**Kick-off: end-suction water pump for EN 733 positions**

Irrigation, cooling and building-services installers need a flanged end-suction centrifugal pump, supplied complete with its electric motor. It boosts clean water and often replaces an older pump on an existing base.

**Duty**
- At least 20 m of head at 32 m³/h, running continuously.
- Water up to 70 °C; casing rated at 10 bar.
- Supply 380 V, three-phase, 50 Hz, from the installer's starter. The motor must not be overloaded with the outlet valve fully open, and an overheated motor must be able to stop the starter.

**It must fit**
- EN 733 size 32-160: shaft 132 mm above the base, outlet face 160 mm above the shaft, inlet face 80 mm ahead of the outlet centreline, four M12 anchors at 190 × 70 mm.
- PN16 flange patterns, DN50 in and DN32 out. Many customers have only threaded pipe, 2 inch and 1¼ inch, and must be able to connect it without buying adapters.
- Plant-room bays: no more than 600 mm long overall.
- Two people carry it in: no more than 60 kg.

**Surroundings and service**
- Plant rooms and sheltered outdoor sites up to 40 °C, with dust and splashing: IP54. No finger may reach a moving part.
- The shaft seal must be changeable with pipes and base bolts left alone.
- The installer fills the pump before starting and drains it against frost, with hand tools.
- Pipe connections arrive clean after transport.

**Making it**
- 5,000 a year. This is a mid-priced product: cost matters, but not ahead of service life.
- We are an iron foundry and motor works. The foundry stocks one grade of each casting metal; anything else is a special order. The wiring bench can give each motor 12 minutes, apart from winding.

## Design

**What the duty and the base fix**

At 32 m³/h and 20 m the water takes 1,000 × 9.81 × 20 × 32/3,600 = 1.7 kW. Small pumps of this type lose nearly half their shaft power, so I design for 22 m at 36 m³/h and a 4 kW motor. At a nominal 2,900 rpm that is 13 N·m. The other load cases are 10 bar in the casing, an estimated 700 N of thrust toward the inlet and about 200 N of radial load on the impeller.

**Fitting pump and motor into 600 mm**

1. **Two-pole speed.** A four-pole motor runs at half the speed, so the impeller would have to be about 280 mm across even for the bare 20 m. Its 140 mm radius is more than the 132 mm shaft height.

2. **One shaft for pump and motor.** An EN 733 pump with its own bearing frame is about 440 mm long before the coupling; a 4 kW motor adds some 400 mm. A flanged standard motor would fit, but its shaft end and rigid coupling add about 60 mm and another joint that can run out. With the impeller on the motor's own shaft the unit is 531 mm long.

3. **The motor side withdraws rearward.** The casing carries the feet and both flanges. Six M10 bolts, entered from the motor side, clamp the cover's rim between casing and bracket. The 160 mm impeller passes the casing's 164 mm bore, so motor, cover and seal come out while the pipes stay. A screwed-on leg props the motor.

**Making the head**

4. **Impeller.** A diameter of 160 mm gives a tip speed of π × 0.16 × 2,900/60 = 24 m/s. Six backward-curved vanes leave the rim at 26°, through a passage 8 mm wide. Allowing for slip, theoretical head at 32 m³/h is about 36 m, so 20 m needs a hydraulic efficiency of 56%.

5. **Neck and tongue.** The neck runs with 0.25 mm of radial clearance, which limits leakage back to the inlet. The volute's tongue stands 3 mm from the rim.

**Holding 10 bar**

6. **Casing.** Grey iron with 7 mm side walls. Hoop stress is about 1 × 106.5/7 = 15 N/mm².

7. **Rear joint.** Pressure on the 176 mm bore pushes with 24 kN, or 4 kN a bolt. At 22 N·m each bolt clamps with about 11 kN. An O-ring on the cover's spigot seals, squeezed 22%, so the rim can clamp iron on iron and hold the shaft square.

8. **Threaded pipe.** Two counterflanges, G2 and G1¼, come with the pump. Recesses in the casing's faces give the pipe ends room. The outlet flange has the standard's 18 mm; at 14 mm the same bolt pull would stress it (18/14)² = 1.7 times as much. It is flat-faced, with a gasket over the full face to back the bolts. The counterflanges are as thick as their mates, 18 and 20 mm. All eight bolts are M16 × 65, as 60 mm would end only 0.6 mm past the inlet nuts. Push-in caps keep the threads clean.

**Keeping water out of the motor**

9. **Face seal.** Packing would drip and need adjusting. A 25 mm EN 12756 seal has its seat in the cover, and a shaft shoulder stops the impeller and so sets the spring's length. A slinger throws off any leak, a groove at the bottom of the bracket drains it, and a lip seal guards the bearing.

**A shaft that is part of the magnet**

10. **Magnetic stainless steel.** The rotor core has only 4.1 mm of steel under its bars, so the two-pole flux must cross the shaft. Stainless 304 is non-magnetic; I use 420. On the 16.5 mm round left beside the keyway, torsion is 16 × 13,200/(π × 16.5³) = 15 N/mm².

11. **Bearings.** Both are sealed. The front one, a 6306, takes the thrust on a bracket shoulder, where a 6206 would last only about a year. The rear one, a 6206, floats against a wave washer.

12. **Motor size.** The rotor is 75.2 mm across and 130 mm long, in a 0.4 mm gap. Its surface shear is 13.2/(2π × 0.0376² × 0.13) = 11 kN/m², moderate for a fan-cooled motor. The 24-slot stator is shrunk into a finned aluminium housing; a pin backs up the fit if a stalled motor overheats.

13. **Cage metal.** The cage is listed in A380, our stock alloy, but its order must call for 99.7% rotor aluminium. A380 would raise full-load slip 2.6 times, from about 150 to 390 rpm, and cost about 16% of the head.

14. **Wiring.** Six winding leads go through a silicone grommet straight to six studs, with no plug or board. Three links make star for 380 V. A thermal protector on the end turns has its own terminal strip, to be wired into the starter's coil circuit.

**Making 5,000 a year**

- Casing, impeller, cover, bracket, counterflanges: sand-cast iron. This asks for draft, fillets and machining stock; related seats are turned in one chucking.
- Housing, rear shield, leg: die-cast A380, with thin even walls and tapered fins.
- Rotor cage: die-cast directly into its core.
- Cores: stamped 0.5 mm electrical steel, interlocked.
- Shaft: turned, milled and ground from bar. Plugs: turned from hexagon brass.
- Cowl: deep-drawn 1.5 mm steel, pierced after drawing.
- Fan, lid, caps, terminal block: moulded, with draft and no undercuts.
- Flat gaskets and slinger: die-cut EPDM. Slot liners and wedges: cut polyester film.
- Lead grommet: moulded silicone. Star links: stamped brass.
- Bought: bearings, seals, O-ring, protector, terminal strip, glands, key, circlips and fasteners.

**Assembly, from the motor outward**

1. Insulate, wind and varnish the stator with protector and leads; shrink it into the housing and pin it. Thread the grommet down the leads, then crimp the lugs.
2. Shrink the rotor on the shaft; grind and balance it; press on the rear bearing.
3. Put the front bearing and its circlip in the bracket, press in the rotor, then fit the shaft circlip and lip seal.
4. Add housing, rear shield and four through bolts, then fan, cowl and leg.
5. Connect the terminals, test the motor electrically and close the lid.
6. Fit slinger, cover with seal seat and O-ring, seal head, key, impeller and nut.
7. Bolt on the casing, fit the plugs and pressure-test. Add gaskets, counterflanges and caps.

**Check against the brief**

| Target | Verdict |
|---|---|
| 20 m at 32 m³/h | To be tested; estimated 23 m at 36 m³/h, with the 99.7% cage |
| Continuous running at 40 °C | To be tested; at full thrust the front bearing needs changing after about two years |
| No overload, valve open | To be tested; estimated 4.0 kW, the full rating; if it draws more, the impeller must be turned down |
| Overheating stops the starter | To be tested with one phase lost: the single protector opens at 150 °C, but may sit on the coolest coil, and then each phase needs its own. The installer wires the strip into a coil circuit of at most 250 V and 2.5 A |
| 10 bar, 70 °C | To be tested at 15 bar; local peaks estimated at 90 N/mm² by the tongue |
| EN 733 base and flange patterns | Met: 132, 160, 80 and 190 × 70 mm; four M16 on 125 and 100 mm circles |
| Threaded pipe | Met: G2 and G1¼ |
| 600 mm long | Met: 531 mm |
| 60 kg | Met: about 53 kg by calculation |
| IP54, finger guard | To be tested; the widest way past the cowl is about 11.2 mm against a 12 mm finger |
| Seal change with pipes in place | Met where 78 mm is free behind the cowl, as the 160 mm impeller passes the 164 mm bore; a 600 mm bay leaves 69 mm, so the buyer must say whether its end is open |
| Fill and drain by hand | Met: two G1/4 plugs; about 3 mm of water stays at the bottom of the volute, with room to freeze |
| Clean connections | Met: both threads capped |
| 12 minutes of wiring | To be timed; estimated 10 |
| Mid-priced | Not costed; parts and labour must be priced, and a target asked for |

**Trade-offs and open points**

- With every spigot resting on one side, the neck can sit 0.19 mm off centre in its 0.25 mm clearance. Shaft bending under the 200 N radial load takes roughly 0.04 mm more; bearing play must be added, and the clearance widened if the neck can touch.
- Flange bolts get 40 N·m and no more. The flanges are grey iron, and a fitter who pulls an M16 bolt much harder could still crack one and let hot water burst out. This hazard is open: the flanges must be worked out for a full M16 torque and, if too weak, cast in ductile iron, a special order.
- Water leaves the 32 mm outlet at 11 m/s at 32 m³/h; the pipe should widen soon after it.
- Front bearing life is about 19,000 h at full thrust. Service life comes before cost, so the buyer must say whether that is enough; if not, a rear neck ring and balance holes must cut the thrust. The wave washer (200 N) and seal spring (80 N) add to the 700 N, which gives about 1.8 kN equivalent load against the 6306's rating of about 27 kN: (27/1.8)³ × 10⁶/(60 × 2,900) = 19,000 h. A 6206, rated at 19.5 kN, would last about 9,000 h. The 6306 costs 10 mm more bracket and shaft, as its larger seat would otherwise run into the winding.
- The bracket may freeze with a small unfed spot where a rib meets the drum. A first casting must be sectioned.
- Terminal block, links, lid and counterflanges are lined up by hand.

design.py (build123d, millimetres) builds the pieces and their assembly, and ends with product, the parts list, where each made piece names the folder of its shop programs. Its other words: bodies: what moves as one, the first standing still; joins: how the copies of a body hold; joints: a tree, each at 0 in the pose drawn; loose: taken away before the rest moves; flexible: thin and springy; order: each copy with the way it comes from, and how far; show: about six seconds of the product at work; in_place: wound, tied or threaded where it sits; yearly: how many are made in a year; spec: the ratings, loads, sizes and flows of such a product; harnesses: wires and cables with their ends, holds and runs, cut to length; tolerances: datums, sizes and fits that matter, by piece. Part 1 of 2:

FILE: design.py
"""Close-coupled end-suction centrifugal pump, EN 733 size 32-160, with its two-pole motor."""
from math import cos, radians, sin, sqrt, tan

from build123d import *


# Pieces on the shaft's axis are built with Z toward the fan and Y up.
AXIS_H, WALL, DRAFT = 132, 7, 1.2
LOCK_T, LEAD, LEAD_SLOPE = 0.5, 2, tan(radians(20))
SPIGOT_PLAY = 0.02  # of the cover; the motor's spigots get theirs as the shrunk-in stator opens the housing's seats
EDGE_BREAK, BEVEL = 0.5, 1  # cut on round rims; cast on lugged outlines, where it runs on through the stock
ROOT_R = 1.2  # inside corners of the fan and the lid

# Flanges with the mating sizes of EN 1092-2 PN16, DN50 and DN32; counterflange threads ISO 228 G2 and G1 1/4; bolts tightened to 40 N m.
# The outlet is flat-faced (type A), so that its gasket backs the bolts. Each face is recessed for an ISO 7-1 pipe end.
INLET = dict(bore=50, rim=165, circle=125, thick=20, recess=(61, 3), sheet=2, gap=1.6, plate=20, hub=80, high=24, thread=59.61, mouth=60, cap=65)
OUTLET = dict(bore=32, rim=140, circle=100, thick=18, recess=(43, 5), sheet=3, gap=2.4, plate=18, hub=60, high=22, thread=41.91, mouth=42.5, cap=47)
INLET_AT, OUTLET_AT, RAISED, RAISED_D, FLANGE_HOLE, PIPE_PITCH, MOUTH_DEPTH = -80, 160, 2, 102, 18, 2.309, 2
CAP_WALL, CAP_DEPTH, CAP_SQUEEZE = 1.5, 12, 0.2
LID_SHEET, LID_GAP = 1.5, 1.2  # a gasket's sheet is its free thickness, its gap the squeezed one

# Casing
VOLUTE_R, VOLUTE_CENTRE, VOLUTE_HALF, INLET_COLLAR, OUTLET_COLLAR = 106.5, (-3.5, 2), 19, 47, 34
CUTWATER_R, CUTWATER_ANGLE, CUTWATER_HEADING, TONGUE_T = 83, 114, 27, 6
OUTER_WALL = [(86, -90), (92, -90), (98, -90), (104, -50), (160, -35), (36, 58)]  # radius and angle of each arc from the tongue to the outlet
INNER_WALL = [(200, 7), (66, 56)]
OUTLET_CONE = [(-43, 94, 20), (-23, 106, 27), (-6, 126, 31), (0, 150, OUTLET["bore"])]  # centre and diameter
OUTLET_NECK = [(-80, 20, 23, 14), (-64, 48, 37, 17), (-45, 72, 46, 21), (-24, 95, 51, 23.5), (-12, 113, 41, 23.5), (-3, 131, 28, 23.5), (0, 150, 24.5, 24)]  # centre, half width, half depth
CASING_BACK, RING_R, LUG_FROM, LUG_R, JOINT_CIRCLE, JOINT_BOLTS, JOINT_TAP = 44, 101.5, 18, 13, 218, 6, 19
COVER_BORE, COVER_LEAD, IMPELLER_WAY, NECK_BORE, NECK_FROM, NECK_TO = 176, 3, 164, 68, -36, -22
FOOT_L, FOOT_W, FOOT_T, FOOT_SPAN, FOOT_PITCH, FOOT_HOLE = 100, 50, 14, 190, 70, 14  # EN 733, for M12 anchors
FOOT_TOP = FOOT_T + 1 - AXIS_H - FOOT_PITCH / 2 * tan(radians(DRAFT))  # at the holes
FILL_AT, FILL_TOP, FILL_DEPTH, DRAIN_AT, DRAIN_FACE, BOSS_R, RIB_T = -78, 108, 47, -90, -24, 13, 9
PLUG_D, PLUG_PITCH, PLUG_CORE, PLUG_TAP = 13.16, 1.337, 11.8, 14  # ISO 228 G1/4
PLUG_L, PLUG_AF, PLUG_HEAD, PLUG_RELIEF, PLUG_WASHER = 12, 18, 6, (11, 2), 1

# Impeller, seal, cover and shaft, from the volute's middle plane
IMPELLER_R, EYE_R, EYE_AT, TIP_WIDTH, SHROUD, VANES, NECK_PLAY, COLLAR_AT = 80, 28, -34, 8, 4, 6, 0.5, -19
VANE_MIDDLE, VANE_WRAP = (56, 62), 100  # radius and angle, and the angle of the tip; the vanes leave the rim at 26 degrees, for 22 m at 36 m3/h
HUB_FROM, HUB_TO, HUB_R, NOSE_R, HUB_BORE, HUB_WASHER = -6, 22, 21, 17, 20, 6
KEY_W, KEY_L, KEY_AT, KEY_IN_SHAFT, KEY_IN_HUB = 6, 20, 9, 3.5, 2.8  # DIN 6885
SEAL_D, SEAT_D, SEAL_ROOM, SEAL_L, SEAT_L, SEAL_RING_L, SEAL_SPRING_L = 25, 40, 50, 40, 8, 6, 21  # EN 12756
SEAL_LEAD = (22.5, 2.5)  # small diameter and length of the cone that leads a seal onto its journal, DIN 3760
COVER_RIM_T, COVER_SPIGOT, COVER_NOSE, COVER_DEPTH, COVER_FLOOR, COVER_BACK, COVER_HOLE, REGISTER_D, REGISTER_L = 4, 18, 163, 36, 11, 19, 33, 164, 4
O_RING, O_GROOVE, O_RING_AT = (170, 3.55), (170.5, 4.8), -13  # ISO 3601: bore and cord; the groove's diameter and width
BEARING_D, BEARING_OD, BEARING_W, REAR_BEARING_AT = 30, 62, 16, 325  # 6206
FRONT_BEARING_OD, FRONT_BEARING_W, BEARING_RELIEF, FRONT_BEARING_AT = 72, 19, 62, 92  # 6306, of the same bore, for the thrust
LIP_OD, LIP_W, LIP_HOLE, LIP_GAP, SLINGER_AT, SLINGER_D, SLINGER_BORE, SLINGER_T, WAVE_H = 47, 7, 30, 5, 70, 46, 23.5, 3, 3
BORE_CLIP, SHAFT_CLIP, FAN_CLIP = (75, 2.5), (28.6, 1.5), (19, 1.2)  # groove diameter and clip thickness, DIN 472 and DIN 471

# Bracket
BRACKET_AT = CASING_BACK + COVER_RIM_T  # the casing bolts clamp the cover's rim, iron on iron
BRACKET_L, BRACKET_FLANGE, DRUM_R, MOTOR_FLANGE_R, MOTOR_FLANGE_T = 87, 16.5, 70, 86, 16
SPIGOT_D, SPIGOT_L, BEARING_WALL, BEARING_BOSS, CLIP_WAY, DRIP = 144, 5, 28, 70, 44, (12, 6)
TIE_R, TIE_LUG, BOLT_SEAT, BOLT_SEAT_D = 89, 97, 14.5, 196
SEAT_FLOOR, BEARING_FLOOR = HUB_TO + SEAL_L - BRACKET_AT, FRONT_BEARING_AT - BRACKET_AT
SEAT_MOUTH, LIP_FLOOR, RECESS_DEPTH, COVER_BORE_FLOOR = SEAT_FLOOR - SEAT_L + 1, BEARING_WALL + LEAD + LIP_W, REGISTER_L + 0.5, CASING_BACK - COVER_SPIGOT - 1

# Motor housing, terminal box and leg
HOUSING_AT = BRACKET_AT + BRACKET_L
HOUSING_L, HOUSING_R, FIN_R, FIN_PITCH, FINS, FIN_TIP, FIN_DRAFT, FIN_PADS = 180, 76, 96, 13.5, 9, 2, 2, (65, 121)
BAND_R, BAND_W, FIN_WEB_AT, FIN_WEB_TOP = 77.5, 8, (95.5, -47.5), 79
BOX_AT, BOX_W, BOX_TOP, BOX_WALL, GLAND_H, GLAND_PITCH, GLAND_SEAT = 50, 87, 101, 2.2, 86, 35, 27
LID_H, LID_WALL, LID_WELLS, LID_FLOOR, PANEL_W, LID_RIBS, LID_RIB_PITCH = 28, 2.2, 70, 3, 52, 9, 4.5
LID_SCREWS = 68  # off the wells' middles, so that die steel passes behind the posts
LEG_AT, LEG_TOP, LEG_SOLE, LEG_PAD, LEG_EAR, LEG_SCREWS = 160, 88, (36, 15), 22, 3.5, (-32, 8)
TAP_DEPTH = {3: 8.5, 4: 9.5, 5: 10}

# Stator and rotor
STACK_AT, STACK_L, STATOR_D, STATOR_BORE, AIR_GAP, SHRINK_FIT = 163, 130, 145, 76, 0.4, 0.2
SLOTS, BARS, BAR_DEPTH, SKEW, END_RING, RING_WALL, ROTOR_BORE = 24, 20, 14, 15, 22, 6, 37
END_TURNS, WINDING_R, REAR_TURNS, REAR_TURNS_R = 40, 60, 33, 64  # up to six coils cross in each end
SLOT_FROM, SLOT_DEPTH, SLOT_WIDTHS, SLOT_CORNER, LINER_T, WEDGE_T, CUFF = STATOR_BORE / 2 + 1, 16.6, (5.8, 10.2), 3, 0.25, 0.5, 4
PIN_D, PIN_L, PIN_AT, PIN_TOP = 5, 10, 80, 77  # backs up the shrink fit in a stalled, overheated motor
ROTOR_D, ROTOR_STOCK, WAFTERS, PHASE_AMPS = STATOR_BORE - 2 * AIR_GAP, 0.15, 10, 9.3

# Terminals and wiring: places are (across, along) on the housing, angles run round the front end turns from the top
POST_TOP, BLOCK_AT, EARTH_TOP, EARTH_AT, EARTH_TAP = 89, (8, 58), 86, (-27, 52), 11.5  # the leads pass under the block; the glands' mouths stay free
BLOCK, BLOCK_DECK, BLOCK_GRIP, STUD_PITCH, LINK_W, LINK_T, LINK_HOLE = (36, 56, 12), 5, 8, 20, 10, 1, 5.3
STUD_L, NUT_H, LUG_T = 25, 4.7, 0.8  # M5, with ISO 4032 nuts and DIN 46237 ring lugs
STRIP_AT, STRIP, STRIP_GRIP, STRIP_WAYS, STRIP_ENTRY = (-9, 17.5), (16, 16, 13), 8, 10, 4  # the box's front wall keeps it from turning
WINDOW_AT, WINDOW, WINDOW_R = (12, 20), (30, 12), 3
GROMMET_LIP, GROMMET_BEAD, GROMMET_HOLE, GROMMET_PITCH = 1.5, 0.4, 2.8, 4.5  # the holes grip leads 3 across
PROTECTOR, PROTECTOR_AT, PROTECTOR_ANGLE = (16, 4, 8), 10, -90  # along the turns, clear of the window and the welds
SLEEVE_D, LACING_ANGLES, WELD_ANGLES, WELD_DIP = 3.8, (-20, 40), (-45, -55, -65, 65, 75, 85), 15  # the sleeved welds are staggered, and tucked into the turns
# The winding's leads by their IEC 60034-8 marks: colour, the lug's angle outward from the front, and free lengths from weld to lacing, to grommet, to lug
LEADS = {"U1": ("brown", 75, 27, 30, 54), "V1": ("black", 40, 38, 35, 61), "W1": ("grey", 40, 49, 40, 77),
         "W2": ("grey", 60, 27, 30, 49), "U2": ("brown", 40, 38, 35, 59), "V2": ("black", 40, 49, 40, 76)}
LEAD_LOOP = ((8, 5, 22), (20, 0, 8))  # where a lead is led round the block's edge: out, forward and down from its lug's seat
PAIR_LACINGS, PAIR_LENGTHS = (-50, -20, 0), (35, 32.5, 22, 33, 38)  # the protector's pair: lengths to each lacing, the grommet and the ferrules

# Rear shield, fan and cowl
SHIELD_AT = HOUSING_AT + HOUSING_L
SHIELD_LUG, SHIELD_POST, SHIELD_BOSS, SHIELD_L, TIE_L = 6, 19, 8, 39, 200
SHIELD_FLOOR = REAR_BEARING_AT + BEARING_W + WAVE_H - SHIELD_AT
FAN_AT, FAN_R, FAN_H, FAN_HUB, FAN_WALL, FAN_BORE, FAN_FLAT, FAN_FIT, BLADES = 358, 80, 32, 22, 2.5, 20, 8.5, 0.1, 9
COWL_AT, COWL_R, COWL_SKIRT, COWL_L, COWL_END_R = 319, 98.5, 72, 97, 79  # near enough to the fins' ends to keep a finger out
COWL_T = 1.5  # stiff enough to have its cut edges tumbled
COWL_SCREW_AT, COWL_SCREW_ANGLE, COWL_SEAT_R = 328, 37, COWL_R - COWL_T - 0.1
GRILLE_HOLE, GRILLE_PITCH, GRILLE_R = 7.5, 10.5, 65

SHAFT_FROM, THREAD_RELIEF, CENTRE_DEPTH = -27, (9.4, 3), 4
SHAFT = [(12, HUB_FROM + 1), (HUB_BORE - 0.02, HUB_TO), (SEAL_D, FRONT_BEARING_AT - LIP_GAP + 1), (BEARING_D + 0.01, FRONT_BEARING_AT + FRONT_BEARING_W),
         (36, STACK_AT - 1), (ROTOR_BORE + 0.05, STACK_AT + STACK_L), (39, REAR_BEARING_AT), (BEARING_D + 0.01, REAR_BEARING_AT + BEARING_W + 1),
         (SEAL_D, FAN_AT), (FAN_BORE, FAN_AT + FAN_HUB + 5)]  # diameter and end of each step

UP = (Align.CENTER, Align.CENTER, Align.MIN)
CUT = Mode.SUBTRACT


def polar(r, angle):
    return r * cos(radians(angle)), r * sin(radians(angle))


def ring_of(r, count=4, start=45):
    return [polar(r, start + 360 * k / count) for k in range(count)]


def level(y):
    """A level plane, facing up, whose sketch axes are the piece's Z and X."""
    return Plane.ZX.offset(y)


def outline(corners, plane=Plane.XZ):
    """A closed sketch through corners (a, b) or (a, b, radius)."""
    with BuildSketch(plane) as sketch:
        Polygon(*[c[:2] for c in corners], align=None)
        for a, b, radius in (c for c in corners if len(c) == 3):
            fillet(sketch.vertices().sort_by_distance((a, b))[0], radius)
    return sketch.sketch


def arcs(start, heading, turns):
    """A line of tangent arcs (radius, angle)."""
    with BuildLine(mode=Mode.PRIVATE) as line:
        for radius, angle in turns:
            arc = JernArc(start, heading, radius, angle)
            start, heading = arc @ 1, arc % 1
    return line.wire()


def steps(start, sizes):
    """The half section of a stepped bore or shaft from (diameter, end) pairs."""
    ends = [start] + [z for _, z in sizes]
    return outline([(0, start), *[(d / 2, z) for (d, to), since in zip(sizes, ends) for z in (since, to)], (0, ends[-1])])


def lead_in(d, mouth, length):
    """The half section of the cone at a bore's mouth; the length is negative where the bore runs toward -Z."""
    return outline([(0, mouth), (d / 2 + abs(length) * LEAD_SLOPE, mouth), (d / 2, mouth + length), (0, mouth + length)])


def joint_outline():
    """The lugged ring that casing, cover and bracket share."""
    with BuildSketch() as sketch:
        Circle(RING_R)
        with PolarLocations(JOINT_CIRCLE / 2, JOINT_BOLTS):
            Circle(LUG_R)
        fillet([v for v in sketch.vertices() if abs(Vector(v).length - RING_R) < 0.01], 10)
    return sketch.sketch


def joint_plate(height, foot=0, top=0):
    """The lugged ring, drafted from z = 0, with a bevel at its foot and its top."""
    with BuildPart() as plate:
        extrude(joint_outline(), height, taper=DRAFT)
        for end, bevel in ((0, foot), (-1, top)):
            if bevel:
                chamfer(plate.edges().group_by(Axis.Z)[end], bevel)
    return plate.part


JOINT_HOLES, TIE_HOLES = ring_of(JOINT_CIRCLE / 2, JOINT_BOLTS, 0), ring_of(TIE_R)
FOOT_HOLES = [(x * FOOT_SPAN / 2, z * FOOT_PITCH / 2) for x in (-1, 1) for z in (-1, 1)]
LID_HOLES = [(x * LID_SCREWS / 2, y * LID_SCREWS / 2) for x, y in ((-1, -1), (1, -1), (1, 1), (-1, 1))]
POSTS = [(BLOCK_AT[0], BLOCK_AT[1] + k * STUD_PITCH / 2) for k in (-1, 1)]
LID_POSTS = [Plane((x, BOX_TOP, BOX_AT + z), z_dir=(0, 1, 0)) for x, z in LID_HOLES]
*BOX_POSTS, STRIP_POST = [Plane((x, POST_TOP, z), z_dir=(0, 1, 0)) for x, z in (*POSTS, STRIP_AT)]
PIN_SEAT, EARTH_POST = Plane((0, PIN_TOP, PIN_AT), z_dir=(0, 1, 0)), Plane((EARTH_AT[0], EARTH_TOP, EARTH_AT[1]), z_dir=(0, 1, 0))
LEG_POSTS = [Plane((0, -LEG_TOP, LEG_AT + z), z_dir=(0, -1, 0)) for z in LEG_SCREWS]
STUDS = [(x * STUD_PITCH / 2, y * STUD_PITCH) for x in (-1, 1) for y in (1, 0, -1)]
LEAD_HOLES = {mark: (WINDOW_AT[0] + (k - 2.5) * GROMMET_PITCH, WINDOW_AT[1] + 2) for k, mark in enumerate(("U1", "V1", "W1", "V2", "U2", "W2"))}  # so that no leads cross
PAIR_HOLE = (WINDOW_AT[0] + 2 * GROMMET_PITCH, WINDOW_AT[1] - 2)
PROTECTOR_SEAT = Rot(0, 0, -PROTECTOR_ANGLE) * Pos(0, WINDING_R, HOUSING_AT + PROTECTOR_AT - STACK_AT)
GLANDS = [Plane((0.3 - BOX_W / 2, GLAND_H, BOX_AT + k * GLAND_PITCH / 2), (0, 0, 1), (-1, 0, 0)) for k in (-1, 1)]
GRILLE = [(p.position.X, p.position.Y) for p in GridLocations(GRILLE_PITCH, GRILLE_PITCH, 13, 13) if p.position.length < GRILLE_R]
INLET_FACE, OUTLET_FACE = Plane((0, 0, INLET_AT), (0, 1, 0), (0, 0, -1)), level(OUTLET_AT)
FILL_SEAT, DRAIN_SEAT = Plane((FILL_AT, FILL_TOP, 0), (0, 0, 1), (0, 1, 0)), Plane((0, DRAIN_AT, DRAIN_FACE), (0, 1, 0), (0, 0, -1))


def cowl_seats(r, z):
    return [Plane((x, y, z), (0, 0, 1), (x, y, 0)) for x, y in ring_of(r, 4, COWL_SCREW_ANGLE)]


def outlet_cone():
    """The round end of the diffuser, up into the flange."""
    centres = [Vector(x, y) for x, y, _ in OUTLET_CONE]
    headings = [b - a for a, b in zip(centres[:1] + centres, centres[1:])] + [(0, 1, 0)]
    return Solid.make_loft([Wire.make_circle(d / 2, Plane((x, y, 0), (0, 0, 1), heading)) for (x, y, d), heading in zip(OUTLET_CONE, headings)])


def leg_section(y, web, reach, rib):
    """The tee section of a casing leg: a web along the shaft and a rib that points outward."""
    half = [(reach, web + 1.5, 2.5), (reach, web + 9, 2.5), (5.5, web + 10.5, 7), (4, rib, 3)]
    return outline([(0, web), *half, *[(-c[0], *c[1:]) for c in half[::-1]]], level(y))


def casing_foot():
    with BuildPart() as foot:
        with BuildSketch():
            with Locations((FOOT_SPAN / 2, FOOT_T / 2 - AXIS_H - 1)):
                Rectangle(FOOT_W + 2, FOOT_T + 4)
        extrude(amount=FOOT_L / 2, both=True, taper=DRAFT)
        fillet([e for e in foot.edges() if abs(e.center().Z) > FOOT_L / 2 - 1 and e.length < FOOT_W / 2], 4)
        loft([leg_section(FOOT_T - AXIS_H - 1, 71, 48, 118), leg_section(-88, 45, 14.5, 101), leg_section(-30, 45, 14.5, 92)], ruled=True)
    return foot.part


def casing_body(stock=0):
    """The casing's outside; stock lies on the faces that are machined."""
    front, rim, back, raised = INLET_AT - stock, INLET["rim"] / 2 + stock, INLET_AT + INLET["thick"], RAISED_D / 2
    under = -OUTLET["thick"]
    with BuildPart() as band:
        revolve(outline([(0, -VOLUTE_HALF), (VOLUTE_R - 0.5, -VOLUTE_HALF, 8), (VOLUTE_R, 0, 60), (VOLUTE_R - 0.5, VOLUTE_HALF, 8), (0, VOLUTE_HALF)]), Axis.Z)
    with BuildPart() as body:
        add(Pos(VOLUTE_CENTRE) * band.part)
        add(Solid.make_loft([Wire.make_ellipse(wide, deep, Plane((x, y, 0), (1, 0, 0), (0, 1, 0))) for x, y, wide, deep in OUTLET_NECK]))
        fillet(body.edges(Select.NEW), 10)
        revolve(outline([(0, front), (raised, front), (raised + stock, front + RAISED), (rim - stock / 5, front + RAISED), (rim, back + stock),
                         (INLET_COLLAR + stock, back + stock), (INLET_COLLAR, back + 3), (36, back + 3, 6), (43, -30, 10), (86, -21.5, 6), (94, -10), (94, 0),
                         (RING_R + LUG_FROM * tan(radians(DRAFT)), 0), (RING_R, LUG_FROM), (0, LUG_FROM)]), Axis.Z)
        add(Pos(0, 0, LUG_FROM) * joint_plate(CASING_BACK - LUG_FROM + stock, top=BEVEL + stock))
        revolve(OUTLET_FACE * steps(under - 2.5, [(2 * OUTLET_COLLAR, under), (OUTLET["rim"], 0)]), Axis.Y)
        fillet(body.edges(Select.NEW), 4)
        with Locations(FILL_SEAT.offset(-60)):
            Cone(BOSS_R + 1.5, BOSS_R, 60 + stock, align=UP)
        with Locations(DRAIN_SEAT.offset(-12)):
            Cone(BOSS_R - 0.5, BOSS_R - 1, 12 + stock, align=UP)
        extrude(outline([(2 - INLET_COLLAR, back + 1), (INLET_COLLAR - 2, back + 1), (58, -20), (-58, -20)]), RIB_T / 2, both=True)
        extrude(outline([(2 - INLET_COLLAR, back + 1), (INLET_COLLAR - 2, back + 1), (58, -20), (DRAIN_AT + BOSS_R - 3, -20)], Plane.YZ), RIB_T / 2, both=True)
        add(casing_foot())
        add(casing_foot().mirror(Plane.YZ))
    return body.part


def waterway():
    """The cored room in the casing: inlet, volute with its round-nosed tongue, and diffuser"""
    half, bore, flow = VOLUTE_HALF - WALL, INLET["bore"] / 2, Vector(polar(1, CUTWATER_HEADING))
    with BuildPart() as room:
        with BuildSketch():
            with BuildLine():
                nose = Vector(polar(CUTWATER_R, CUTWATER_ANGLE))
                walls = [arcs(nose, flow, OUTER_WALL), arcs(nose + polar(TONGUE_T, CUTWATER_HEADING + 90), flow, INNER_WALL)]
                add(walls)
                TangentArc([wall @ 0 for wall in walls], tangent=-flow)
                Line([wall @ 1 for wall in walls])
            make_face()
        extrude(amount=half, both=True)
        fillet(room.edges().filter_by(GeomType.LINE, reverse=True), 8)
        revolve(outline([(0, INLET_AT), (bore, INLET_AT), (EYE_R, NECK_FROM), (NECK_BORE / 2 - 2.5, NECK_FROM + 3), (NECK_BORE / 2 - 2.5, NECK_TO), (39, NECK_TO, 2.5),
                         (41, -19), (82, -12.5, 3), (82, 0), (IMPELLER_WAY / 2 - 2.5, 0), (IMPELLER_WAY / 2 - 2.5, COVER_BORE_FLOOR + 2.5),
                         (COVER_BORE / 2 - 2.5, COVER_BORE_FLOOR + 2.5, 3), (COVER_BORE / 2 - 2.5, CASING_BACK), (0, CASING_BACK)]), Axis.Z)
        add(outlet_cone())
        with Locations(level(OUTLET_CONE[-1][1])):
            Cylinder(OUTLET["bore"] / 2, OUTLET_AT - OUTLET_CONE[-1][1], align=UP)
    return room.part


def tapped(d, core, depth, drilled):
    """The room of a tapped hole under z = 0."""
    return Solid.revolve(steps(-drilled, [(core, -depth), (d, 0)]).face(), 360, Axis.Z)


def make_casing():
    with BuildPart() as casing:
        add(casing_body())
        add(waterway(), mode=CUT)
        split(bisect_by=level(-AXIS_H))
        revolve(steps(NECK_FROM, [(NECK_BORE, 5), (IMPELLER_WAY, COVER_BORE_FLOOR), (COVER_BORE, CASING_BACK)]), Axis.Z, mode=CUT)
        revolve(lead_in(NECK_BORE, NECK_TO, -LEAD) + lead_in(COVER_BORE, CASING_BACK, -COVER_LEAD), Axis.Z, mode=CUT)
        for face, port in ((INLET_FACE, INLET), (OUTLET_FACE, OUTLET)):
            chamfer(rims(casing, port["rim"]), EDGE_BREAK)
            with BuildSketch(face):
                with Locations(ring_of(port["circle"] / 2)):
                    Circle(FLANGE_HOLE / 2)
            extrude(amount=-port["thick"], mode=CUT)
            with Locations(face):
                Hole(port["recess"][0] / 2, port["recess"][1])
        with BuildSketch(level(-AXIS_H)):
            with Locations([(z, x) for x, z in FOOT_HOLES]):
                Circle(FOOT_HOLE / 2)
        extrude(amount=FOOT_T + 2, mode=CUT)
        with Locations(level(FOOT_TOP)), Locations([(z, x) for x, z in FOOT_HOLES]):
            Cone(FOOT_HOLE / 2 - EDGE_BREAK, FOOT_HOLE / 2 + 3 * EDGE_BREAK, 4 * EDGE_BREAK, mode=CUT)
        with Locations([(x, y, CASING_BACK) for x, y in JOINT_HOLES]):
            add(tapped(10, 8.5, JOINT_TAP, JOINT_TAP + 2.5), mode=CUT)
        with Locations(FILL_SEAT):
            add(tapped(PLUG_D, PLUG_CORE, PLUG_TAP, FILL_DEPTH), mode=CUT)
        with Locations(DRAIN_SEAT):
            Hole(PLUG_D / 2, PLUG_TAP)
    return casing.part


def make_counterflange(port):
    rim, hub, plate, high = port["rim"] / 2, port["hub"] / 2, port["plate"], port["high"]
    with BuildPart() as flange:
        revolve(outline([(0, 0), (rim, 0), (rim, plate - 1), (rim - 1, plate), (hub, plate, 0.8), (hub, high - 1), (hub - 1, high), (0, high)]), Axis.Z)
        chamfer(rims(flange, port["rim"])[0], EDGE_BREAK)
        revolve(steps(0, [(port["thread"], high - MOUTH_DEPTH), (port["mouth"], high)]), Axis.Z, mode=CUT)
        with Locations(ring_of(port["circle"] / 2)):
            Hole(FLANGE_HOLE / 2)
    return flange.part


def make_flange_gasket(port):
    with BuildPart() as gasket:
        add(make_ring(port["recess"][0], port["rim"] - 2, port["sheet"]))
        with Locations(ring_of(port["circle"] / 2)):
            Hole(FLANGE_HOLE / 2)
    return gasket.part


def make_cap(port):
    """A shipping cap: its ramped ribs grip the thread's plain mouth, and its cup clears the crests."""
    rib, cup = port["mouth"] / 2 + CAP_SQUEEZE, port["thread"] / 2 - 1.7
    ramp = outline([(cup - 0.5, 0), (rib, 0), (rib, 0.8 - MOUTH_DEPTH), (rib - 0.4, 0.1 - MOUTH_DEPTH), (cup - 0.5, 0.1 - MOUTH_DEPTH)])
    with BuildPart() as cap:
        revolve(outline([(0, -CAP_DEPTH), (cup - 0.5, -CAP_DEPTH, 2), (cup, 0), (port["cap"] / 2, 0), (port["cap"] / 2 - 0.1, CAP_WALL, 0.8),
                         (cup - CAP_WALL, CAP_WALL, 2.5), (cup - 0.5 - CAP_WALL, CAP_WALL - CAP_DEPTH, 0.8), (0, CAP_WALL - CAP_DEPTH)]), Axis.Z)
        with PolarLocations(0, 12):
            add(extrude(ramp, 0.6, both=True, mode=Mode.PRIVATE))
    return cap.part


def make_inlet_counterflange():
    return make_counterflange(INLET)


def make_outlet_counterflange():
    return make_counterflange(OUTLET)


def make_inlet_gasket():
    return make_flange_gasket(INLET)


def make_outlet_gasket():
    return make_flange_gasket(OUTLET)


def make_inlet_cap():
    return make_cap(INLET)


def make_outlet_cap():
    return make_cap(OUTLET)


def hexagon(flats, height):
    """A hexagon on z = 0, its top corners chamfered at 30 degrees."""
    with BuildPart() as head:
        with BuildSketch():
            RegularPolygon(flats / 2, 6, major_radius=False)
        extrude(amount=height)
        revolve(outline([(flats / 2 - 0.5, height), (flats / 2 + 2.5, height), (flats / 2 + 2.5, height - 3 * tan(radians(30)))]), Axis.Z, mode=CUT)
    return head.part


def make_plug():
    with BuildPart() as plug:
        revolve(steps(-PLUG_L, [(PLUG_D, -PLUG_WASHER - PLUG_RELIEF[1]), (PLUG_RELIEF[0], -PLUG_WASHER), (PLUG_D, 0)]), Axis.Z)  # the last step centres the washer
        chamfer(plug.edges().filter_by(GeomType.CIRCLE).sort_by(Axis.Z)[0], 1)
        add(hexagon(PLUG_AF, PLUG_HEAD))
    return plug.part


def impeller_body(stock=0):
    """The impeller's outside; stock lies on the faces that are turned."""
    rim, neck, face, lean = IMPELLER_R + stock, (NECK_BORE - NECK_PLAY) / 2 + stock, TIP_WIDTH / 2 + SHROUD, stock / 5
    with BuildPart() as body:
        revolve(outline([(0, EYE_AT - stock), (neck - lean - LEAD * LEAD_SLOPE, EYE_AT - stock), (neck - lean, EYE_AT + LEAD), (neck, COLLAR_AT), (36.2, COLLAR_AT), (36.5, -15.5, 3),
                         (rim - lean, -face), (rim, 0), (rim - lean, face), (HUB_R + 0.5, face + 2, 4), (HUB_R, HUB_TO + stock), (0, HUB_TO + stock)]), Axis.Z)
    return body.part


def impeller_passages(stock=0):
    """The eye and the channels between the backward-curved vanes."""
    rim, half = IMPELLER_R + 5, TIP_WIDTH / 2
    with BuildPart() as room:
        revolve(outline([(0, EYE_AT - stock), (EYE_R, EYE_AT - stock), (EYE_R, -12, 7), (IMPELLER_R - 2, -half), (rim, -half), (rim, half),
                         (NOSE_R + 0.5, half, 7), (NOSE_R, HUB_FROM - stock), (0, HUB_FROM - stock)]), Axis.Z)
        with BuildSketch(mode=Mode.PRIVATE) as vane:
            SlotArc(Edge.make_three_point_arc(polar(EYE_R + 4, 0), polar(*VANE_MIDDLE), polar(IMPELLER_R + 2, VANE_WRAP)), SHROUD)
        with BuildSketch():
            with PolarLocations(0, VANES):
                add(vane.sketch)
        extrude(amount=20, both=True, mode=CUT)
    return room.part


def make_impeller():
    with BuildPart() as impeller:
        add(impeller_body())
        add(impeller_passages(), mode=CUT)
        Hole(HUB_BORE / 2)
        with Locations((0, 0, HUB_FROM)):
            Box(HUB_BORE / 2 + KEY_IN_HUB, KEY_W, HUB_TO - HUB_FROM, align=(Align.MIN, Align.CENTER, Align.MIN), mode=CUT)
    return impeller.part


def cover_body(stock=0):
    register, spigot, nose = ((d - play) / 2 + stock for d, play in ((REGISTER_D, SPIGOT_PLAY), (COVER_BORE, SPIGOT_PLAY), (COVER_NOSE, 0)))
    floor, step, lean = COVER_FLOOR - COVER_DEPTH, -COVER_RIM_T - COVER_SPIGOT - stock, stock / 5
    with BuildPart() as body:
        add(Pos(0, 0, stock) * Rot(180, 0, 0) * joint_plate(COVER_RIM_T + 2 * stock, foot=BEVEL + stock, top=BEVEL + stock))
        Hole(80)
        revolve(outline([(0, -BEVEL), (28, -BEVEL, 3), (35, -COVER_DEPTH, 4), (nose - lean - LEAD * LEAD_SLOPE, -COVER_DEPTH), (nose - lean, LEAD - COVER_DEPTH), (nose, step),
                         (spigot - lean - LEAD * LEAD_SLOPE, step), (spigot - lean, step + LEAD), (spigot, -COVER_RIM_T), (register, -COVER_RIM_T),
                         (register - lean, REGISTER_L + stock), (75.5, REGISTER_L + stock), (73, floor, 6), (41, floor, 8), (30, COVER_BACK, 3), (0, COVER_BACK)]), Axis.Z)
    return body.part


def make_back_cover():
    with BuildPart() as cover:
        add(cover_body())
        revolve(steps(-BEVEL, [(SEAL_ROOM, SEAT_MOUTH), (SEAT_D, SEAT_FLOOR), (COVER_HOLE, COVER_BACK)]), Axis.Z, mode=CUT)
        chamfer(rims(cover, SEAT_D)[0], 1)
        chamfer(rims(cover, REGISTER_D - SPIGOT_PLAY)[-1], EDGE_BREAK)
        with Locations((0, 0, O_RING_AT - O_GROOVE[1] / 2)):
            add(make_ring(O_GROOVE[0], COVER_BORE, O_GROOVE[1]), mode=CUT)
        with Locations(JOINT_HOLES):
            Hole(5.5)
    return cover.part


def rims(piece, d):
    """The round edges of one diameter, in order along Z."""
    return piece.edges().filter_by(GeomType.CIRCLE).filter_by(lambda e: abs(2 * e.radius - d) < 0.001).sort_by(Axis.Z)


def bracket_body(stock=0):
    """The bracket before boring: pump flange, ribbed drum, bearing wall and motor flange."""
    motor_flange, spigot, end = BRACKET_L - MOTOR_FLANGE_T, SPIGOT_D / 2 + stock, BRACKET_L + SPIGOT_L + stock
    wall, boss = BEARING_WALL, BEARING_BOSS
    with BuildPart() as flange:
        with BuildSketch() as lugged:
            Circle(MOTOR_FLANGE_R)
            with PolarLocations(TIE_LUG - 10, 4, 45):
                Trapezoid(24, 20, 78, rotation=-90)
            fillet(lugged.vertices(), 2)
        extrude(amount=MOTOR_FLANGE_T - BEVEL)
        draft(flange.faces() - flange.faces().filter_by(Axis.Z), Plane.XY, DRAFT)
        extrude(flange.faces().sort_by(Axis.Z)[-1], BEVEL + stock, taper=45)
    with BuildPart() as body:
        add(Pos(0, 0, BRACKET_FLANGE) * Rot(180, 0, 0) * joint_plate(BRACKET_FLANGE + stock, foot=BEVEL + BRACKET_FLANGE - BOLT_SEAT, top=BEVEL + stock))
        revolve(outline([(0, 5), (80, 5), (80, BRACKET_FLANGE), (DRUM_R, BRACKET_FLANGE, 4), (DRUM_R, motor_flange, 4), (80, motor_flange),
                         (80, BRACKET_L), (spigot, BRACKET_L), (spigot - stock / 5, end), (0, end)]), Axis.Z)
        add(Pos(0, 0, motor_flange) * flange.part)
        with BuildSketch(Plane.XY.offset(BRACKET_FLANGE)):
            with PolarLocations(DRUM_R, 4, 45):
                RectangleRounded(14, 13, 2)
        extrude(amount=motor_flange - BRACKET_FLANGE)
        revolve(Rot(0, 0, 150) * outline([(DRUM_R - 1, 34), (DRUM_R + 1.5, 34), (DRUM_R + 1.5, 54), (DRUM_R - 1, 54)]), Axis.Z, 22)  # pad for the rotation arrow
        revolve(outline([(0, -stock), (DRUM_R - 5, -stock), (DRUM_R - 7, wall, 4), (0, wall)]), Axis.Z, mode=CUT)
        revolve(outline([(0, boss), (44, boss, 2), (45, wall + 8, 4), (DRUM_R - 7, wall + 8, 4), (DRUM_R - 5, end), (0, end)]), Axis.Z, mode=CUT)
        half, deep = DRIP[0] / 2, DRIP[1]
        extrude(outline([(-half - 1, -3), (half + 1, -3), (half, deep, 3), (-half, deep, 3)]), RING_R + 1, dir=(0, -1, 0), mode=CUT)  # drains drum and cover
    return body.part


def make_bracket():
    clip_at = BEARING_FLOOR + FRONT_BEARING_W
    with BuildPart() as bracket:
        add(bracket_body())
        revolve(steps(0, [(REGISTER_D, RECESS_DEPTH), (LIP_OD, LIP_FLOOR), (CLIP_WAY, BEARING_FLOOR - LIP_GAP), (BEARING_RELIEF, BEARING_FLOOR),
                          (FRONT_BEARING_OD, clip_at), (BORE_CLIP[0], clip_at + BORE_CLIP[1] + 0.15), (FRONT_BEARING_OD, BRACKET_L)]), Axis.Z, mode=CUT)
        revolve(lead_in(LIP_OD, BEARING_WALL, LEAD) + lead_in(FRONT_BEARING_OD, BEARING_BOSS, -LEAD), Axis.Z, mode=CUT)
        revolve(outline([(BOLT_SEAT_D / 2, BOLT_SEAT, 0.4), (130, BOLT_SEAT), (130, 20), (BOLT_SEAT_D / 2, 20)]), Axis.Z, mode=CUT)
        chamfer([rims(bracket, d)[-1] for d in (BOLT_SEAT_D, SPIGOT_D)], EDGE_BREAK)
        with Locations(JOINT_HOLES):
            Hole(5.5)
        with Locations([(x, y, BRACKET_L) for x, y in TIE_HOLES]):
            Hole(3, MOTOR_FLANGE_T)
    return bracket.part


def make_shaft():
    with BuildPart() as shaft:
        revolve(steps(SHAFT_FROM, SHAFT), Axis.Z)
        chamfer([group.sort_by(SortBy.RADIUS)[-1] for group in shaft.edges().filter_by(GeomType.CIRCLE).group_by(Axis.Z)], 0.4)
        for z, way in ((HUB_TO, 1), (FAN_AT, -1)):
            revolve(outline([(SEAL_LEAD[0] / 2, z), (SEAL_D / 2, z), (SEAL_D / 2, z + way * SEAL_LEAD[1])]), Axis.Z, mode=CUT)
        for d, at, width in ((THREAD_RELIEF[0], SHAFT[0][1] - THREAD_RELIEF[1], THREAD_RELIEF[1]), (FAN_CLIP[0], FAN_AT + FAN_HUB, FAN_CLIP[1] + 0.1),
                             (SHAFT_CLIP[0], FRONT_BEARING_AT - SHAFT_CLIP[1] - 0.1, SHAFT_CLIP[1] + 0.1)):
            with Locations((0, 0, at)):
                add(make_ring(d, BEARING_OD, width), mode=CUT)
        with BuildSketch(Plane.YZ.offset(HUB_BORE / 2 - KEY_IN_SHAFT)):
            with Locations((0, KEY_AT)):
                SlotOverall(KEY_L, KEY_W, rotation=90)
        extrude(amount=KEY_W, mode=CUT)
        with Locations((FAN_FLAT + 5, 0, FAN_AT)):
            Box(10, 30, 40, align=UP, mode=CUT)
        with Locations(Pos(0, 0, SHAFT_FROM), Pos(0, 0, SHAFT[-1][1]) * Rot(180, 0, 0)):
            Cone(CENTRE_DEPTH * tan(radians(30)), 0, CENTRE_DEPTH, align=UP, mode=CUT)
    return shaft.part


def make_slinger():
    return make_ring(SLINGER_BORE, SLINGER_D, SLINGER_T)


def rotor_bars():
    """The skewed bars of the cage, in closed slots."""
    top = ROTOR_D / 2 - 1
    bar = outline([(top - BAR_DEPTH, -1.1), (top, -3.1, 2), (top, 3.1, 2), (top - BAR_DEPTH, 1.1)], Plane.XY).face()
    bar = Solid.extrude_linear_with_rotation(bar, (0, 0, 0), (0, 0, STACK_L), SKEW)
    return [Rot(0, 0, 360 * k / BARS) * bar for k in range(BARS)]


def make_rotor_core(stock=0):
    with BuildPart() as core:
        add(make_ring(ROTOR_BORE - 2 * stock, ROTOR_D + 2 * stock, STACK_L))
        add(rotor_bars(), mode=CUT)
    return core.part


def end_rings():
    """Each ring has wafters and, between them, pegs on which the balancing washers are riveted."""
    with BuildPart() as rings:
        revolve(outline([(21, 0), (21.5, -END_RING, 1), (27, -END_RING, 1), (27.5, -RING_WALL, 1), (36.5, -RING_WALL, 1), (37, 0)]), Axis.Z)
        with BuildSketch(Plane.XY.offset(1 - RING_WALL)):
            with PolarLocations(30.5, WAFTERS):
                Rectangle(10, 3)
        extrude(amount=RING_WALL + 1 - END_RING, taper=2)
        with Locations((0, 0, -RING_WALL - 4)), PolarLocations(32, WAFTERS, 180 / WAFTERS):
            Cone(1.7, 2, 8)
        mirror(about=Plane.XY.offset(STACK_L / 2))
    return rings.part


def make_rotor_cage():
    with BuildPart() as cage:
        add(end_rings())
        add(rotor_bars())
    return cage.part


def stator_slot(lining=0):
    """One slot's section, or the room inside a lining of its walls and floor."""
    near, far, floor = SLOT_WIDTHS[0] / 2 - lining, SLOT_WIDTHS[1] / 2 - lining, SLOT_FROM + SLOT_DEPTH - lining
    return outline([(SLOT_FROM, -near), (floor, -far, SLOT_CORNER - lining), (floor, far, SLOT_CORNER - lining), (SLOT_FROM, near)], Plane.XY)


def make_slot_liner():
    with BuildPart() as liner:
        with BuildSketch(Plane.XY.offset(-CUFF)):
            add(stator_slot())
            add(stator_slot(LINER_T), mode=CUT)
        extrude(amount=STACK_L + 2 * CUFF)
    return liner.part


def make_slot_wedge():
    with BuildPart() as wedge:
        Box(SLOT_WIDTHS[0] - 2 * LINER_T, STACK_L + 2 * CUFF, WEDGE_T, align=UP)
    return wedge.part


def make_stator_core(stock=0):
    with BuildPart() as core:
        with BuildSketch():
            Circle((STATOR_D + SHRINK_FIT) / 2 + stock)
            Circle(STATOR_BORE / 2, mode=CUT)
            with PolarLocations(0, SLOTS):
                add(stator_slot(), mode=CUT)
            with PolarLocations(STATOR_BORE / 2, SLOTS):
                Rectangle(4, 2.6, mode=CUT)
        extrude(amount=STACK_L)
        with Locations(Pos(0, 0, HOUSING_AT - STACK_AT) * Location(PIN_SEAT)):
            Hole(PIN_D / 2, PIN_L + 0.5)
    return core.part


def make_winding():
    """All three phases; the end turns stand off the core, and their room holds the phase separators and lacing"""
    inner = SLOT_FROM + 1
    with BuildPart() as winding:
        for root, tip, outer in ((-CUFF, -END_TURNS, WINDING_R), (STACK_L + CUFF, STACK_L + REAR_TURNS, REAR_TURNS_R)):
            revolve(outline([(inner, root), (inner + 2, tip, 6), (outer, tip, 6), (outer, root, 2)]), Axis.Z)
        with BuildSketch(Plane.XY.offset(-CUFF)):
            with PolarLocations(0, SLOTS):
                add(stator_slot(LINER_T))
            with PolarLocations(SLOT_FROM, SLOTS):
                Rectangle(2 * WEDGE_T, SLOT_WIDTHS[0], mode=CUT)
        extrude(amount=STACK_L + 2 * CUFF)
        with Locations(PROTECTOR_SEAT):
            Box(*PROTECTOR, mode=CUT)
    return winding.part


def housing_body(stock=0):
    """The finned barrel with its terminal box, before boring."""
    with BuildPart() as fins:
        with BuildSketch():
            for k in range(FINS):
                y = (k - FINS // 2) * FIN_PITCH
                root, tip = sqrt((HOUSING_R - 3) ** 2 - y * y), sqrt(FIN_R ** 2 - y * y)
                half = FIN_TIP / 2 + (tip - root) * tan(radians(FIN_DRAFT))
                with PolarLocations(0, 4):
                    add(outline([(root, y - half), (tip, y - FIN_TIP / 2, 0.8), (tip, y + FIN_TIP / 2, 0.8), (root, y + half)], Plane.XY))
        extrude(amount=HOUSING_L)
        revolve(outline([(0, 0), (HOUSING_R - 4, 0), (FIN_R + 1, 9), (FIN_R + 1, HOUSING_L - 1, 3), (HOUSING_R - 4, HOUSING_L), (0, HOUSING_L)]), Axis.Z, mode=Mode.INTERSECT)
        corner = FINS // 2 * FIN_PITCH + 2.5
        extrude(outline([(-5, -60), (BOX_AT + BOX_W / 2 - 1, -60), (BOX_AT + BOX_W / 2 - 1, 60), (-5, 60)], level(corner)), 50, taper=-1.5, mode=CUT)
        with Locations((0, -LEG_TOP - 10 - stock, LEG_AT - 42)):
            Box(10, 20, 70, align=UP, mode=CUT)
    with BuildPart() as box:
        with BuildSketch(level(BOX_TOP + stock)):
            with Locations((BOX_AT, 0)):
                RectangleRounded(BOX_W, BOX_W, 3)
        extrude(amount=-45, taper=-DRAFT)
        with BuildSketch(level(BOX_TOP + stock)):
            with Locations((BOX_AT, 0)):
                RectangleRounded(BOX_W - 2 * BOX_WALL, BOX_W - 2 * BOX_WALL, 2)
            with Locations((BOX_AT, -BOX_W / 2)):
                RectangleRounded(GLAND_PITCH + 25, 9.6, 3, mode=CUT)
        extrude(amount=-42, taper=1, mode=CUT)
    with BuildPart() as body:
        with Locations((0, 0, -stock)):
            Cylinder(HOUSING_R, HOUSING_L + 2 * stock, align=UP)
        with Locations((0, 0, HOUSING_L - BAND_W)):
            Cylinder(BAND_R, BAND_W + stock, align=UP)
        add([fins.part, box.part])
        with BuildSketch(level(FIN_WEB_TOP)):  # ties the outer fin to the box
            with Locations(FIN_WEB_AT):
                Rectangle(4, FIN_PITCH)
        extrude(amount=-26, taper=-FIN_DRAFT)
        for seats, r, high, more in ((LID_POSTS, 3.7, 38, stock), (BOX_POSTS, 3.8, 20, 0), ([STRIP_POST], 3, 20, 0), ([EARTH_POST], 5, 20, stock), (LEG_POSTS, 4.5, 14, stock)):
            with Locations([seat.offset(-high) for seat in seats]):
                Cone(r + 0.6, r, high + more, align=UP)
        with BuildSketch(Plane.YZ.offset(-FIN_R - 1)):
            with Locations([(0, z) for z in FIN_PADS]):
                SlotOverall(14, 5.5, rotation=90)
        extrude(amount=21, taper=-FIN_DRAFT)
    return body.part


def lead_window():
    with BuildPart() as window:
        with BuildSketch(level(HOUSING_R + 1)):
            with Locations(WINDOW_AT[::-1]):
                RectangleRounded(WINDOW[1], WINDOW[0], WINDOW_R)
        extrude(amount=-14, taper=3)
    return window.part


def grommet_lip(proud, inner):
    """A curved rim that stands proud of the window all round, from the radius inner outward."""
    with BuildPart() as lip:
        with BuildSketch():
            with Locations((WINDOW_AT[0], 0)):
                RectangleRounded(WINDOW[0] + 2 * proud, WINDOW[1] + 2 * proud, WINDOW_R + proud)
        extrude(amount=BOX_TOP)
        with BuildSketch(Plane.XZ):
            Circle(inner + GROMMET_LIP)
            Circle(inner, mode=CUT)
        extrude(amount=WINDOW[1], both=True, mode=Mode.INTERSECT)
    return lip.part


def make_lead_grommet():
    """Lines the window and grips each lead in a hole of its own; its bead catches in the bore. Z is up, and Y the shaft's axis"""
    with BuildPart() as grommet:
        with Locations(Rot(90, 0, 0) * Pos(0, 0, -WINDOW_AT[1])):
            add(lead_window())
            add(make_ring(SPIGOT_D, 2 * HOUSING_R, HOUSING_L), mode=Mode.INTERSECT)
        add([grommet_lip(GROMMET_LIP, HOUSING_R), grommet_lip(GROMMET_BEAD, SPIGOT_D / 2 - GROMMET_LIP)])
        with Locations([(across, WINDOW_AT[1] - along) for across, along in (*LEAD_HOLES.values(), PAIR_HOLE)]):
            Cylinder(GROMMET_HOLE / 2, BOX_TOP, align=UP, mode=CUT)
    return grommet.part


def make_housing():
    with BuildPart() as housing:
        add(housing_body())
        revolve(steps(0, [(SPIGOT_D, STACK_AT - HOUSING_AT), (STATOR_D, HOUSING_L)]), Axis.Z, mode=CUT)
        revolve(lead_in(STATOR_D, HOUSING_L, -LEAD), Axis.Z, mode=CUT)
        add(lead_window(), mode=CUT)
        with Locations(EARTH_POST):
            add(tapped(5, 4.2, EARTH_TAP, EARTH_TAP + 1.5), mode=CUT)
        with Locations(LID_POSTS + BOX_POSTS):
            add(tapped(4, 3.3, TAP_DEPTH[4], TAP_DEPTH[4] + 1.5), mode=CUT)
        with Locations(STRIP_POST):
            add(tapped(3, 2.5, TAP_DEPTH[3], TAP_DEPTH[3] + 1.5), mode=CUT)
        with Locations(LEG_POSTS):
            add(tapped(5, 4.2, TAP_DEPTH[5], TAP_DEPTH[5] + 1.5), mode=CUT)
        with Locations(PIN_SEAT):
            Hole(PIN_D / 2, PIN_L)
        with Locations(GLANDS):
            Cylinder(GLAND_SEAT / 2, 3, align=UP, mode=CUT)
            Hole(10, 7)  # EN 60423 M20 x 1.5
    return housing.part

def make_lid():
    half = BOX_W / 2
    with BuildPart() as recess:
        with BuildSketch(Plane.XY.offset(6)):
            with Locations((half + 4, 0)):
                Rectangle(10, PANEL_W)
        extrude(amount=LID_H, taper=-4)
        for k in range(LID_RIBS):
            y = (k - LID_RIBS // 2) * LID_RIB_PITCH
            loft([Plane((half - 1.4, y, 6)) * Face.make_rect(2, 1.6), Plane((half - 2.4, y, 20)) * Face.make_rect(2, 1)], mode=CUT)
    with BuildPart() as lid:
        with BuildSketch():
            RectangleRounded(BOX_W, BOX_W, 3)
        extrude(amount=LID_H, taper=1.5)
        fillet(lid.edges().group_by(Axis.Z)[-1], 0.8)
        with PolarLocations(0, 4):
            add(recess.part, mode=CUT)
        add(lid_room(), mode=CUT)
        with BuildSketch(Plane.XY.offset(LID_H)):  # seat of the rating label
            Rectangle(72, 72)
            with Locations(LID_HOLES):
                Circle(8, mode=CUT)
        extrude(amount=-0.4, mode=CUT)
        with Locations((0, 0, LID_FLOOR)), GridLocations(LID_WELLS, LID_WELLS, 2, 2):
            Cone(5.1, 5.4, LID_H - LID_FLOOR, align=UP, mode=CUT)
        with Locations(LID_HOLES):
            Hole(2.25)
    return lid.part


def lid_room():
    with BuildPart() as room:
        with BuildSketch():
            Rectangle(BOX_W - 2 * LID_WALL - 1, BOX_W - 2 * LID_WALL - 1)
        extrude(amount=LID_H - LID_WALL - 0.4, taper=4)
        with BuildSketch():
            with GridLocations(LID_WELLS + 6, LID_WELLS + 6, 2, 2):
                RectangleRounded(20, 20, 7)
        extrude(amount=LID_H, taper=-1, mode=CUT)
        fillet(room.edges().filter_by(lambda e: e.center().Z > 1), ROOT_R)
    return room.part


def make_lid_gasket():
    with BuildSketch() as mouth:
        Rectangle(BOX_W - 8, BOX_W - 8)
        with GridLocations(LID_SCREWS + 9, LID_SCREWS + 9, 2, 2):
            RectangleRounded(20, 20, 5.5, mode=CUT)
    with BuildPart() as gasket:
        with BuildSketch():
            RectangleRounded(BOX_W, BOX_W, 3)
            add(mouth.sketch, mode=CUT)
            with Locations(LID_HOLES):
                Circle(2.25, mode=CUT)
        extrude(amount=LID_SHEET)
    return gasket.part


def make_terminal_block():
    with BuildPart() as block:
        with BuildSketch():
            RectangleRounded(*BLOCK[:2], 4)
        extrude(amount=BLOCK[2], taper=2)
        with BuildSketch():
            with Locations(STUDS):
                RegularPolygon(4.25, 6, major_radius=False)
        extrude(amount=BLOCK[2] - BLOCK_DECK, taper=DRAFT, mode=CUT)
        with Locations(STUDS):
            Cone(LINK_HOLE / 2 + 0.25, LINK_HOLE / 2, BLOCK[2], align=UP, mode=CUT)
        with GridLocations(0, STUD_PITCH, 1, 2):
            Cone(2.5, 2.25, BLOCK_GRIP, align=UP, mode=CUT)
            with Locations((0, 0, BLOCK_GRIP)):
                Cone(4.7, 4.8, BLOCK[2] - BLOCK_GRIP, align=UP, mode=CUT)
    return block.part


def make_star_link():
    """Three of these lie along one row for star, or across the rows for delta."""
    with BuildPart() as link:
        with BuildSketch():
            SlotCenterToCenter(STUD_PITCH, LINK_W, rotation=90)
            with GridLocations(0, STUD_PITCH, 1, 2):
                Circle(LINK_HOLE / 2, mode=CUT)
        extrude(amount=LINK_T)
    return link.part


def leg_body():
    """The leg as cast; the origin is the top of its back."""
    high, sole, pad = AXIS_H - LEG_TOP, LEG_SOLE[0] / 2, LEG_PAD / 2
    with BuildPart() as leg:
        extrude(outline([(-sole, -high, 1), (sole, -high, 1), (pad - 1, -1), (1 - pad, -1)], Plane.XY), -26, taper=DRAFT)
        split(bisect_by=Plane((0, -high, -LEG_SOLE[1]), z_dir=(0, sin(radians(12)), cos(radians(12)))))
        for side in (-1, 1):
            pocket = [(side * 1.8, 3.8 - high, 1), (side * (sole - 4), 3.8 - high, 1), (side * (pad - 3.5), -7, 1), (side * 1.8, -7, 1)]
            extrude(outline(pocket[::side], Plane.XY.offset(-3)), -25, taper=-2, mode=CUT)
        for z in LEG_SCREWS:
            extrude(outline([(-pad, -4.8), (pad, -4.8), (pad, 1.2), (-pad, 1.2)], Plane.XY), z + (7 if z > 0 else -7), taper=DRAFT)
    return leg.part


def make_leg():
    with BuildPart() as leg:
        add(leg_body())
        split(bisect_by=Plane.XZ)
        with Locations([Plane((0, -LEG_EAR, z), z_dir=(0, -1, 0)) for z in LEG_SCREWS]):
            Cylinder(6, 3, align=UP, mode=CUT)
            Hole(2.75, 5)
    return leg.part


def shield_body(stock=0):
    """The dished rear shield with lugs for the tie bolts and posts for the cowl; z = 0 lies on the housing."""
    spigot, lean = STATOR_D / 2 + stock, stock / 2
    bearing, lip, hole = BEARING_OD / 2 - lean, LIP_OD / 2 - lean, LIP_HOLE / 2 - lean
    with BuildPart() as gusset:
        loft([Plane((80, 0, SHIELD_LUG - 1)) * Face.make_rect(24, 5.5), Plane((73, 0, SHIELD_POST - 1.5)) * Face.make_rect(10, 4.7)])
    with BuildPart() as lug:
        extrude(outline([(70, -5.5), (96, -7, 2), (93, 28, 2), (67, 21)], Plane.XY.offset(-stock)), SHIELD_LUG + stock, taper=2)
        with BuildSketch(Plane((COWL_SEAT_R - 2.8, 0, -stock))):
            RectangleRounded(7.4, 10, 1.5)
        extrude(amount=SHIELD_POST + stock, taper=1.5)
        with PolarLocations(0, 2, 0, 14.5, endpoint=True):  # one each side of the bolt
            add(gusset.part)
    with BuildPart() as shield:
        revolve(outline([(68.5, -SPIGOT_L), (spigot - lean, -SPIGOT_L), (spigot, -stock), (HOUSING_R, -stock), (HOUSING_R - 0.15, 4, 1), (71.5, 4, 1.5), (70.5, 19, 6),
                         (35.5, 19, 2), (35, SHIELD_FLOOR + 3, 3), (27.3, SHIELD_FLOOR + 3, 1.5), (26.8, SHIELD_L, 2), (hole - lean, SHIELD_L),
                         (hole, SHIELD_FLOOR + LIP_W - stock), (lip - stock, SHIELD_FLOOR + LIP_W - stock), (lip, SHIELD_FLOOR - stock),
                         (bearing - 1.5 * stock, SHIELD_FLOOR - stock), (bearing, SHIELD_BOSS), (35, SHIELD_BOSS), (35.5, 15.5, 2), (67, 15.5, 3)]), Axis.Z)
        with PolarLocations(0, 4, COWL_SCREW_ANGLE):
            add(lug.part)
    return shield.part


def make_rear_shield():
    with BuildPart() as shield:
        add(shield_body())
        Cylinder(COWL_SEAT_R, 4 * SHIELD_L, mode=Mode.INTERSECT)
        revolve(lead_in(BEARING_OD, SHIELD_BOSS, LEAD) + lead_in(LIP_OD, SHIELD_FLOOR, LEAD / 2), Axis.Z, mode=CUT)
        with Locations(TIE_HOLES):
            Hole(3.3)
        with Locations(cowl_seats(COWL_SEAT_R, COWL_SCREW_AT - SHIELD_AT)):
            Hole(2.5, 8)
    return shield.part


def fan_seat():
    """The fan's D bore, tight on the shaft."""
    with BuildSketch() as seat:
        Circle((FAN_BORE - FAN_FIT) / 2)
        split(bisect_by=Plane.YZ.offset(FAN_FLAT), keep=Keep.BOTTOM)
    return seat.sketch


def fan_body():
    hub = FAN_BORE / 2 + 3.2
    with BuildPart() as blade:
        extrude(outline([(-1.2, 1), (1.2, 1), (0.7, FAN_H), (-0.7, FAN_H)], Plane.YZ), FAN_R)
        side = outline([(hub - 1, 1), (FAN_R - 1.5, 1), (FAN_R - 2, FAN_H), (45, FAN_H), (hub + 2, FAN_HUB - 6), (hub - 1, FAN_HUB - 6)])
        extrude(side, 2, both=True, mode=Mode.INTERSECT)
    with BuildPart() as fan:
        revolve(outline([(0, 0), (FAN_R, 0), (FAN_R - 0.1, FAN_WALL), (hub, FAN_WALL, 1.5), (hub - 0.4, FAN_HUB), (0, FAN_HUB)]), Axis.Z)
        with PolarLocations(0, BLADES):
            add(blade.part)
        fillet(fan.edges(Select.NEW), ROOT_R)
    return fan.part


def make_fan():
    with BuildPart() as fan:
        add(fan_body())
        extrude(fan_seat(), FAN_HUB, mode=CUT)
    return fan.part
